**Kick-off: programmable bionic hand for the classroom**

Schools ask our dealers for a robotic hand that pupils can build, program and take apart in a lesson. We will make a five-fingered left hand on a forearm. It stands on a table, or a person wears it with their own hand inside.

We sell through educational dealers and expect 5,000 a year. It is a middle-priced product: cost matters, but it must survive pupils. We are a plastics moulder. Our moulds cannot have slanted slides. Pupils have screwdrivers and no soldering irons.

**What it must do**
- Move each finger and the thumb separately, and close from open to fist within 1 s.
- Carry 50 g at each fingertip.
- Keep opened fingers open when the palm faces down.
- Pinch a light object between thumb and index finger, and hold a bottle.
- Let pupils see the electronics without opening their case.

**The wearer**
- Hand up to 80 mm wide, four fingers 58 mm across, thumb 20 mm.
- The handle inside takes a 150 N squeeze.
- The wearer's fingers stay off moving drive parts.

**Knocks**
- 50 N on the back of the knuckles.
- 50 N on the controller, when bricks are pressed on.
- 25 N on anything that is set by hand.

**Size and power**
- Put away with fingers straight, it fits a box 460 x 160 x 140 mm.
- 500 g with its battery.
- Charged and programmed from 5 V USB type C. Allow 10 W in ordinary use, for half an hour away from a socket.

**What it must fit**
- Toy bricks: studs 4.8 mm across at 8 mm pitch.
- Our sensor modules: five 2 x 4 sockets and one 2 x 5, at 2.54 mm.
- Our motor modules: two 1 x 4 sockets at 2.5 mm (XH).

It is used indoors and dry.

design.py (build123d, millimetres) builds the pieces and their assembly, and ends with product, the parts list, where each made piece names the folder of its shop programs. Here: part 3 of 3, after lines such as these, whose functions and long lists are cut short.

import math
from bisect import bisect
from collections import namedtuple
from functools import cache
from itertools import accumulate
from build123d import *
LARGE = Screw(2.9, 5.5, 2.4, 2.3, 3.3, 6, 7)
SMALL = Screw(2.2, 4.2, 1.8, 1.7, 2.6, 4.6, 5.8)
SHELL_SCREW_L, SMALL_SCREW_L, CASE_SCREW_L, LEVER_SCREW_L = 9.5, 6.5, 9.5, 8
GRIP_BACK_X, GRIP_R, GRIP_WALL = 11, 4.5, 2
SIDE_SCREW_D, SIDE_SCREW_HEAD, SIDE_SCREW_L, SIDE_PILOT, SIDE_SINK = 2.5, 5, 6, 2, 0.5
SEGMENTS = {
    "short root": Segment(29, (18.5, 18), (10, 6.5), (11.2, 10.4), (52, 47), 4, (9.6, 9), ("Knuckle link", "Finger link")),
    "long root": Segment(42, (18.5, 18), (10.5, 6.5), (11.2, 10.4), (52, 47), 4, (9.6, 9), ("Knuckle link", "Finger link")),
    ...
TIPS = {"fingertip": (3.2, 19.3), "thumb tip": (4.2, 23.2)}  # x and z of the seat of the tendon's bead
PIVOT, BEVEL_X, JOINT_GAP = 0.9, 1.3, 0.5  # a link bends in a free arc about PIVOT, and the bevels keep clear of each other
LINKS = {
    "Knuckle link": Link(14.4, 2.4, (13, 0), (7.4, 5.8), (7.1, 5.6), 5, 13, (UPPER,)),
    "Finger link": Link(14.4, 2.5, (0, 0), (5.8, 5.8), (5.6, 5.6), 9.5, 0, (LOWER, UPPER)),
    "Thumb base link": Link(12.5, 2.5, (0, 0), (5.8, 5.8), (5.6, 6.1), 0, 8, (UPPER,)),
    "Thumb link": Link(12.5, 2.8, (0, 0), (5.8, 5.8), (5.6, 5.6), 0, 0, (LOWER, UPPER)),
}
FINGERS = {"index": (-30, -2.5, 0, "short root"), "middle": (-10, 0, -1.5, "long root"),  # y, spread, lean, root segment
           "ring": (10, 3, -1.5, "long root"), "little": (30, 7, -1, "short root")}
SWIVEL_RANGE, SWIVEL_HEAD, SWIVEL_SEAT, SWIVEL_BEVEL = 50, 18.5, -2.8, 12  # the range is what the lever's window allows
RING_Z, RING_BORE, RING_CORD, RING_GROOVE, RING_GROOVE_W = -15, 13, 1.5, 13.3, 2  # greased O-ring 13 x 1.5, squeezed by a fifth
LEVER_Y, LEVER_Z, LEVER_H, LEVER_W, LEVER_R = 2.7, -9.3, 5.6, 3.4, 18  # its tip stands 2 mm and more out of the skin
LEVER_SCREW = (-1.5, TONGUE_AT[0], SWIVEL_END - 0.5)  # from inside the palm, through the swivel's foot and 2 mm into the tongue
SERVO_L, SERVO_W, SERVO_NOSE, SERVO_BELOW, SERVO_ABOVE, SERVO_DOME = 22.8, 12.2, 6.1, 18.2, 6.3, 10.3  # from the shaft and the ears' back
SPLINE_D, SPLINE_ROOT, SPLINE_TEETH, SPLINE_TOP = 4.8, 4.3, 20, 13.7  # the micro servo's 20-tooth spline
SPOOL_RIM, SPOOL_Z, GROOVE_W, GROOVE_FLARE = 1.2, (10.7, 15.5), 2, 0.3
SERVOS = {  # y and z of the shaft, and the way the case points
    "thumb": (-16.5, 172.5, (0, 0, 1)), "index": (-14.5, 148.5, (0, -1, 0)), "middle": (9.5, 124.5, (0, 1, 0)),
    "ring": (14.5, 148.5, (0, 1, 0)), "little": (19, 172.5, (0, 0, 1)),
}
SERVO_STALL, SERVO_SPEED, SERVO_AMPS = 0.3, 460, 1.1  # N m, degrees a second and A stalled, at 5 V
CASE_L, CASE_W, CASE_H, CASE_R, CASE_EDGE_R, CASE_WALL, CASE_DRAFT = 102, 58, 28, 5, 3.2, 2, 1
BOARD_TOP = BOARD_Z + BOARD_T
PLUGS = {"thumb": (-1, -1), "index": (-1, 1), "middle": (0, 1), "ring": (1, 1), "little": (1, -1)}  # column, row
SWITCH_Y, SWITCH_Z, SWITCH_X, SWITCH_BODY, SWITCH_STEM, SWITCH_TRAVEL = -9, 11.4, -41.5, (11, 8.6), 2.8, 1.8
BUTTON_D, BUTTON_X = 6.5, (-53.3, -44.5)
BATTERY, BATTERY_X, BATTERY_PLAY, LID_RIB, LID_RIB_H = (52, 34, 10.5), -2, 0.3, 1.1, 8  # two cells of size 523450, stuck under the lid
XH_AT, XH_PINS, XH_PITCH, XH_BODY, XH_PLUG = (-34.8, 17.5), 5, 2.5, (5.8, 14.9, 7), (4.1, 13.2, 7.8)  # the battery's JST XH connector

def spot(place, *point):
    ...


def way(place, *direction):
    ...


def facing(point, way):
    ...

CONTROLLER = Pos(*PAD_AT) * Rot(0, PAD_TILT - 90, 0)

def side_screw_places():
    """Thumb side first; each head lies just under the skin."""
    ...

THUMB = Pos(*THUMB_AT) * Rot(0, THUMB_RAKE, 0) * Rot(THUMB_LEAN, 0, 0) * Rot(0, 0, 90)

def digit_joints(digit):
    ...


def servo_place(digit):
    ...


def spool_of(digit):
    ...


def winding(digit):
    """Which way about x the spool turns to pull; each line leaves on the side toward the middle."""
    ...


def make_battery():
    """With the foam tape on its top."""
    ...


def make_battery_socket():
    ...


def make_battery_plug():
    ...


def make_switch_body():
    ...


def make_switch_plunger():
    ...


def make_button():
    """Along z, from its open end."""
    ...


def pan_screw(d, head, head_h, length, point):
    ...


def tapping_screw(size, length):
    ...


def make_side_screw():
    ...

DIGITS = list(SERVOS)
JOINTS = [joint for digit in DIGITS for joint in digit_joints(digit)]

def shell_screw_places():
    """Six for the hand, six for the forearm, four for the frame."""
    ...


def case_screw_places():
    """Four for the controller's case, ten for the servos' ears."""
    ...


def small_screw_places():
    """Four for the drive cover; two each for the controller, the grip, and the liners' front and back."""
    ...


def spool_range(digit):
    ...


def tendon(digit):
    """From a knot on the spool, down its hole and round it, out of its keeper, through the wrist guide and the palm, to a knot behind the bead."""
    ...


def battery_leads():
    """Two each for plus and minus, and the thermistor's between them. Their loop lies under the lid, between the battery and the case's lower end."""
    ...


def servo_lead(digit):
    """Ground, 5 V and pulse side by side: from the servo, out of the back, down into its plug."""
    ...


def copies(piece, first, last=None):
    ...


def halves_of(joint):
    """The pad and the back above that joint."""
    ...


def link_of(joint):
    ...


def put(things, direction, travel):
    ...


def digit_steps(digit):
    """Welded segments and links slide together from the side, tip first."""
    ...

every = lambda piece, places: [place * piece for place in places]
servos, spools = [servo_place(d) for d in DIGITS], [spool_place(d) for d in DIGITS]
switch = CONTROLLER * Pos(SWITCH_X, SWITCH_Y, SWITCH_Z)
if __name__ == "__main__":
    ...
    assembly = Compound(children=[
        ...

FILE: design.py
        CONTROLLER * Pos(BATTERY_X, 0, CASE_H - CASE_WALL) * make_battery(),  # Battery-1
        CONTROLLER * Pos(*XH_AT, BOARD_TOP) * make_battery_socket(),  # Battery socket-1
        CONTROLLER * Pos(*XH_AT, BOARD_TOP + 2) * make_battery_plug(),  # Battery plug-1
        switch * make_switch_body(),  # Switch body-1
        switch * make_switch_plunger(),  # Switch plunger-1
        CONTROLLER * Pos(BUTTON_X[1], SWITCH_Y, SWITCH_Z) * Rot(0, -90, 0) * make_button(),  # Button-1
        *every(tapping_screw(LARGE, SHELL_SCREW_L), shell_screw_places()),  # Shell screw
        *every(tapping_screw(SMALL, SMALL_SCREW_L), small_screw_places()),  # Small screw
        *every(tapping_screw(SMALL, CASE_SCREW_L), case_screw_places()),  # Case screw
        THUMB * facing(LEVER_SCREW, (0, 0, -1)) * pan_screw(SMALL.d, SMALL.head, SMALL.head_h, LEVER_SCREW_L, 0.4),  # Lever screw-1
        *every(pan_screw(2, 4, 1.6, 6, 0.4), [place * Pos(0, 0, SPOOL_Z[1]) for place in spools]),  # Spool screw
        *every(make_side_screw(), side_screw_places()),  # Side screw
    ])

    BLACK, RED, SMOKE = "#38383a plastic", "#b3141e rubber", "#6e6e72 clear plastic"
    made = lambda material, finish, *names: {n: {"folder": n.lower().replace(" ", "_"), "material": material, "finish": finish} for n in names}
    bought = lambda what, finish, grams, **more: {"bought": what, "finish": finish, "grams": grams, **more}
    SERVO = f"digital metal-gear micro servo, 270 degrees, 5 V, {SERVO_STALL} N m and {SERVO_AMPS} A stalled, with potentiometer and overload cut-off"
    SWITCH = "latching push switch, right-angle, 30 V 3 A"
    SOCKETS = [*copies("Sensor socket", 1, 5), "Wide socket-1", *copies("Motor socket", 1, 2), *copies("Servo header", 1, 3), "USB socket-1", "Battery socket-1"]
    LABELS = {(0, -1, 0): [*copies("Sensor label", 1, 2), "Wide label-1", "Motor label-1"], (0, 1, 0): [*copies("Sensor label", 3, 5), "Motor label-2"]}
    SPOOLS = ["Thumb spool-1", *copies("Spool", 1, 4)]
    FRONT, REAR, OUT, UP = (1, 0, 0), (-1, 0, 0), way(CONTROLLER, 0, 0, 1), way(CONTROLLER, 1, 0, 0)
    # Each joint with the body and the piece under it.
    CHAIN = [(j, *(below or (("swivel", "Thumb swivel-1") if d == "thumb" else ("arm", "Hand back-1")))) for d in DIGITS
             for j, below in zip(digit_joints(d), [None, *((b.name, halves_of(b)[0]) for b in digit_joints(d))])]
    bodies = {"arm": [], "swivel": ["Thumb swivel-1", "Thumb lever-1", "Lever screw-1", "O-ring-1"], "button": ["Button-1", "Switch plunger-1"]}
    bodies |= {joint.name: halves_of(joint) for joint in JOINTS}
    for joint, body, _ in CHAIN:
        bodies[body].append(link_of(joint))
    for n, digit in enumerate(DIGITS, 1):
        bodies[digit_joints(digit)[-1].name].append(f"Bead-{n}")
        bodies[f"{digit} spool"] = [SPOOLS[n - 1], f"Servo output-{n}", f"Spool screw-{n}"]
    grasp = lambda **shares: {f"{d} servo": round(shares.get(d, 0) * spool_range(d)) for d in DIGITS}

    product = {
        "name": "Bionic classroom hand with wearable forearm",
        "yearly": 5000,
        "pieces": {
            **made("ABS", BLACK, "Forearm back", "Forearm front", "Grip", "Inner liner", "Outer liner", "Palm shell", "Hand back", "Thumb bush",
                   "Thumb swivel", "Thumb lever", "Servo frame", "Drive cover",
                   *(f"{kind.capitalize()} {half}" for kind in SEGMENTS for half in ("pad", "back"))),
            **made("silicone", RED, *LINKS),
            **made("acetal (POM)", "white plastic", "Spool", "Thumb spool", "Wrist guide"),
            **made("PC", SMOKE, "Controller cover", "Controller base"),
            **made("ABS", "#77777a plastic", "Button"),
            **made("PET", "#2f74c0 plastic", "Sensor label", "Wide label"),
            **made("PET", "#b42458 plastic", "Motor label"),
            **made("FR4", "black plastic", "Board"),
            "Servo case": bought(SERVO, "#2a2440 plastic", 12.8),
            "Servo output": bought(SERVO, "brass", 1, threads=[{"male": False, "d": 2, "pitch": 0.4, "from": [0, 0, SPLINE_TOP], "to": [0, 0, SPLINE_TOP - 6]}]),
            # Each plug comes crimped on its servo's own lead
            "Servo plug": bought("keyed JR servo plug connector with 3 crimp terminals at 2.54 mm, 3 A", "black plastic", 0.4),
            "Servo header": bought("raised right-angle pin header connector 2 x 3, 2.54 mm, 3 A", "black plastic", 0.55),
            "Sensor socket": bought("keyed right-angle shrouded header for crimp housings, 2 x 4, 2.54 mm", "black plastic", 1.1),
            "Wide socket": bought("keyed right-angle shrouded header for crimp housings, 2 x 5, 2.54 mm", "black plastic", 1.3),
            "Motor socket": bought("keyed right-angle header 1 x 4, 2.5 mm (XH)", "black plastic", 0.8),
            "USB socket": bought("USB-C socket for data and the 5 V supply, 3 A", "stainless steel", 0.8),
            "Battery": bought("lithium polymer battery 2S 7.4 V 1000 mAh 10 C, with protection and balancing board and thermistor (NTC 10k, B 3435)", "#2c2c30 plastic", 40),
            "Battery socket": bought("keyed upright header connector 1 x 5, 2.5 mm (XH), 3 A a pin", "#3a3a3c plastic", 0.5),
            "Battery plug": bought("keyed plug connector with 5 crimp terminals at 2.5 mm (XH), 3 A a pin", "#3a3a3c plastic", 0.5),
            "Switch body": bought(SWITCH, "grey plastic", 1.4),
            "Switch plunger": bought(SWITCH, "white plastic", 0.1),
            "Bead": bought("crimp stop bead for 0.6 mm line", "blackened steel", 0.05),
            "O-ring": {"bought": f"ORING {RING_BORE}x{RING_CORD}"},
            "Shell screw": {"bought": f"TAPPING {LARGE.d}x{SHELL_SCREW_L}", "finish": "blackened steel"},
            "Small screw": {"bought": f"TAPPING {SMALL.d}x{SMALL_SCREW_L}", "finish": "blackened steel"},
            "Case screw": {"bought": f"TAPPING {SMALL.d}x{CASE_SCREW_L}"},
            "Lever screw": bought(f"pan-head thread-forming screw for plastics {SMALL.d} x {LEVER_SCREW_L}, flat end", "zinc steel", 0.4,
                                  threads=[{"male": True, "d": SMALL.d, "pitch": -1, "from": [0, 0, 0], "to": [0, 0, -LEVER_SCREW_L]}]),

            "Spool screw": {"bought": "ISO7045 M2x6"},  # with a locking patch on its thread
            "Side screw": bought("countersunk thread-forming screw for plastics 2.5 x 6, cross recess", "zinc steel", 0.25,
                                 threads=[{"male": True, "d": SIDE_SCREW_D, "pitch": -1.1, "from": [0, 0, -1.3], "to": [0, 0, -SIDE_SCREW_L]}]),
        },
        "bodies": bodies,
        "joins": [
            # Ultrasonic welds: the ridges on the backs and under the bush's head are drawn as moulded, into the faces that they melt into
            *([*halves_of(joint), "weld"] for joint in JOINTS), ["Thumb bush-1", "Palm shell-1", "weld"],
            # A link's barbed heads snap into the segments. The heads without a barb are shut in by the hand's two shells, or by the thumb's bush.
            *([link_of(joint), seat, "snap"] for joint, _, below in CHAIN for end, seat in enumerate((below, halves_of(joint)[0])) if end in LINKS[joint.link].barbs),
            ["Thumb lever-1", "Thumb swivel-1", "press"], ["Button-1", "Switch plunger-1", "press"],
            *([part, "Board-1", "solder"] for part in (*SOCKETS, "Switch body-1")),
            # Plugged on, and held by their spring contacts
            *([f"Servo plug-{n}", f"Servo header-{PLUGS[d][0] + 2}", "press"] for n, d in enumerate(DIGITS, 1)), ["Battery plug-1", "Battery socket-1", "press"],
            *([stuck, "Controller cover-1", "glue"] for stuck in ("Battery-1", *sum(LABELS.values(), []))),  # by their own adhesive
        ],
        "joints": [
            {"name": "thumb swivel", "type": "hinge", "on": "arm", "moves": "swivel", "at": spot(THUMB, 0, 0, LEVER_Z), "axis": way(THUMB, 0, 0, 1),
             "range": [0, SWIVEL_RANGE], "holds_by": ["O-ring-1", "Thumb bush-1"]},
            # What is left of a servo's 270 degrees, 6 mm of line and more, takes up its tendon's slack and stretch: the program finds each zero by the current.
            *({"name": f"{d} servo", "type": "hinge", "on": "arm", "moves": f"{d} spool", "at": spot(servo_place(d), 0, 0, SERVO_DOME),
               "axis": [winding(d), 0, 0], "range": [0, spool_range(d)]} for d in DIGITS),
            # A digit's joint has no pin: its link bends in an arc
            *({"name": j.name, "type": "hinge", "on": body, "moves": j.name, "at": spot(j.place, PIVOT, 0, 0), "axis": way(j.place, 0, 1, 0),
               "range": [0, j.range], "flexes": link_of(j)} for j, body, _ in CHAIN),
            {"name": "power button", "type": "slide", "on": "arm", "moves": "button", "at": switch.position, "axis": UP,
             "range": [0, SWITCH_TRAVEL], "holds_by": ["Switch plunger-1", "Switch body-1"]},
        ],
        "stops": [{"joint": "thumb swivel", "at": angle, "between": ["Thumb lever-1", "Thumb bush-1"]} for angle in (0, SWIVEL_RANGE)]
        + [{"joint": j.name, "at": 0, "between": [halves_of(j)[1], below]} for j, _, below in CHAIN if LINKS[j.link].preload],
        # One tendon bends all joints of a digit, each as far as its link and the thing grasped allow
        "couples": [{"follows": j.name, "drive": f"{d} servo", "ratio": j.range / spool_range(d), "cable": True} for d in DIGITS for j in digit_joints(d)],
        # Such servos are sold by their stall torque; half of it is taken as rated. A closed digit asks 0.09 to 0.13 N m for its links, friction and load.
        "drives": [{"joint": f"{d} servo", "by": [f"Servo case-{n}", f"Servo output-{n}"], "rated": SERVO_STALL / 2, "peak": SERVO_STALL, "speed": SERVO_SPEED}
                   for n, d in enumerate(DIGITS, 1)],
        "tools": [{"on": halves_of(j)[0], "at": spot(j.segment, SEGMENTS[j.kind].front[1], 0, SEGMENTS[j.kind].length - 7), "payload_kg": 0.05}
                  for j in JOINTS if j.kind in TIPS],
        # Rails: the 7.4 V battery (10 A) comes by five wires and a keyed plug to a 7 A fuse and a transistor that the power button works,
        # which so cuts the drives. Behind it: 5 V 8 A from one converter, through a shunt, to the servo headers (5 x 1.1 A stalled) and, by a
        # resettable fuse of 0.75 A, to the sensor sockets; 3.3 V 2 A from another to the ESP32-S3 and the sensor sockets; 7.4 V 1.5 A, fused,
        # to the two motor sockets. At 400 kHz the servos' converter holds its 5 V down to 6 V of battery.
        # The USB socket takes 5 V 1.5 A for the charger and, through diodes, for the processor and the sensors (by the same fuse), but never the drives.
        # Its lead and what plugs into the side sockets are accessories, and left out.
        # Each servo has its own driver and potentiometer inside, and takes ground, 5 V and its pulse by one three-wire lead from a header;
        # the leads' spare length, which lies behind the frame, is left out
        # The tendons are braided polyethylene, with a stopper knot at each end: behind the bead, and over the spool's hole
        "cables": [*(tendon(d) for d in DIGITS), *(wire for d in DIGITS for wire in servo_lead(d)), *battery_leads()],
        # Each tendon is drawn in on a wire from its bead down, before the hand's back goes on. Once the hand lies in the forearm, it is knotted
        # through its spool's hole and wound taut, and the spool goes on at the nearest tooth of the spline (3 mm of line a tooth at most).
        # The battery is stuck in first; its plug goes on, on the lead's full length, while the board lies beside the cover, and the loop is tucked in.
        "order": [
            *(step for d in DIGITS for step in digit_steps(d)),
            {"group": "hand", "steps": [
                {"put": ["Palm shell-1"]}, put("Thumb bush-1", way(THUMB, 0, 0, 1), 22), put("@thumb", way(THUMB, 0, 0, 1), 25),
                put("Thumb lever-1", way(THUMB, -1, 0, 0), 20), put("Lever screw-1", way(THUMB, 0, 0, -1), 12), put("Wrist guide-1", REAR, 30),
                *(put(f"@{finger}", REAR, 25) for finger in FINGERS), put("Hand back-1", REAR, 30), put(copies("Shell screw", 1, 6), REAR, 35)]},
            {"group": "drives", "steps": [
                {"put": ["Servo frame-1"]}, *(put([f"Servo case-{n}", f"Servo output-{n}"], REAR, 20) for n in range(1, 6)), put(copies("Case screw", 5, 14), REAR, 30)]},
            {"group": "lid", "steps": [{"put": ["Controller cover-1"]}, put("Battery-1", -OUT, 30)]},
            {"group": "circuit", "steps": [
                {"put": ["Board-1"]}, put(SOCKETS, OUT, 15), put(["Switch body-1", "Switch plunger-1"], OUT, 15), put("Battery plug-1", OUT, 10)]},
            {"group": "controller", "steps": [
                {"put": ["@lid"]}, put("@circuit", -OUT, 25), put("Controller base-1", -OUT, 15),
                put(copies("Case screw", 1, 4), -OUT, 15), put("Button-1", -UP, 14), *(put(films, side, 8) for side, films in LABELS.items())]},
            {"group": "front", "steps": [{"put": ["Forearm front-1"]}, put("Grip-1", REAR, 35), put(copies("Small screw", 7, 8), FRONT, 20)]},
            {"put": ["Forearm back-1"]}, put("@drives", FRONT, 30), put(copies("Shell screw", 13, 16), FRONT, 30), put("@hand", FRONT, 35),
            put(SPOOLS, FRONT, 12), put(copies("Spool screw", 1, 5), FRONT, 12),
            put("Drive cover-1", FRONT, 55), put(copies("Small screw", 1, 4), FRONT, 12),
            put(["Inner liner-1", "Outer liner-1"], FRONT, 50), put(copies("Small screw", 11, 12), REAR, 20),
            put(["Side screw-1", "Side screw-3"], (0, -1, 0), 12), put(["Side screw-4", "Side screw-6"], (0, 1, 0), 12),
            put("@front", FRONT, 45), put(copies("Shell screw", 7, 12), REAR, 40), put(copies("Small screw", 9, 10), FRONT, 20),
            put("Side screw-2", (0, -1, 0), 12), put("Side screw-5", (0, 1, 0), 12),
            put("@controller", OUT, 15), put(copies("Small screw", 5, 6), -OUT, 95),
            *(put(plug, UP, 15) for plug in copies("Servo plug", 1, 5)),
        ],
        "show": [
            {"move": {"power button": SWITCH_TRAVEL}, "seconds": 0.3},
            {"move": grasp(little=0.8, ring=0.85), "seconds": 0.8},
            {"move": grasp(little=0.8, ring=0.85, thumb=0.5), "seconds": 0.6},  # the two-finger sign
            {"move": grasp(), "seconds": 0.8},
            {"move": grasp(index=0.9, middle=0.95, ring=0.95, little=0.88), "seconds": 1},  # a fist
            {"move": grasp(), "seconds": 0.8},
            {"move": grasp(thumb=0.95), "seconds": 0.6},  # four fingers up
            {"move": grasp(), "seconds": 0.6},
            {"move": {"thumb swivel": SWIVEL_RANGE / 2}, "seconds": 0.4},
            {"move": grasp(thumb=0.14, index=0.49), "seconds": 0.8},  # a pinch
            {"move": grasp() | {"thumb swivel": SWIVEL_RANGE}, "seconds": 0.6},
            {"move": grasp(thumb=0.15, index=0.4, middle=0.4, ring=0.4, little=0.4), "seconds": 0.8},  # round a bottle
            {"move": grasp() | {"thumb swivel": 0}, "seconds": 0.8},
        ],
        "spec": {"size": [138, None, 410], "grams": 500, "volts": 5, "watts": 10, "loads": [
            {"on": "Grip-1", "newtons": 150, "way": FRONT, "at": [GRIP_BACK_X, 0, 68]},  # the wearer's squeeze
            {"on": "Hand back-1", "newtons": 50, "way": FRONT, "at": [-26, 0, 290]},  # a knock on the knuckles
            {"on": "Controller cover-1", "newtons": 50, "way": -OUT, "at": spot(CONTROLLER, 0, 0, CASE_H)},  # bricks pressed on
            {"on": "Servo frame-1", "newtons": round(sum(1000 * SERVO_STALL / spool_of(d).r for d in DIGITS)), "way": (0, 0, 1),
             "at": [sum(SPOOL_Z) / 2, 0, round(sum(z for _, z, _ in SERVOS.values()) / len(SERVOS))]},  # all five tendons, stalled on a hard thing
            {"on": "Thumb lever-1", "newtons": 25, "way": way(THUMB, 0, -1, 0), "at": spot(THUMB, 1 - LEVER_R, LEVER_Y, LEVER_Z)}]},
    }
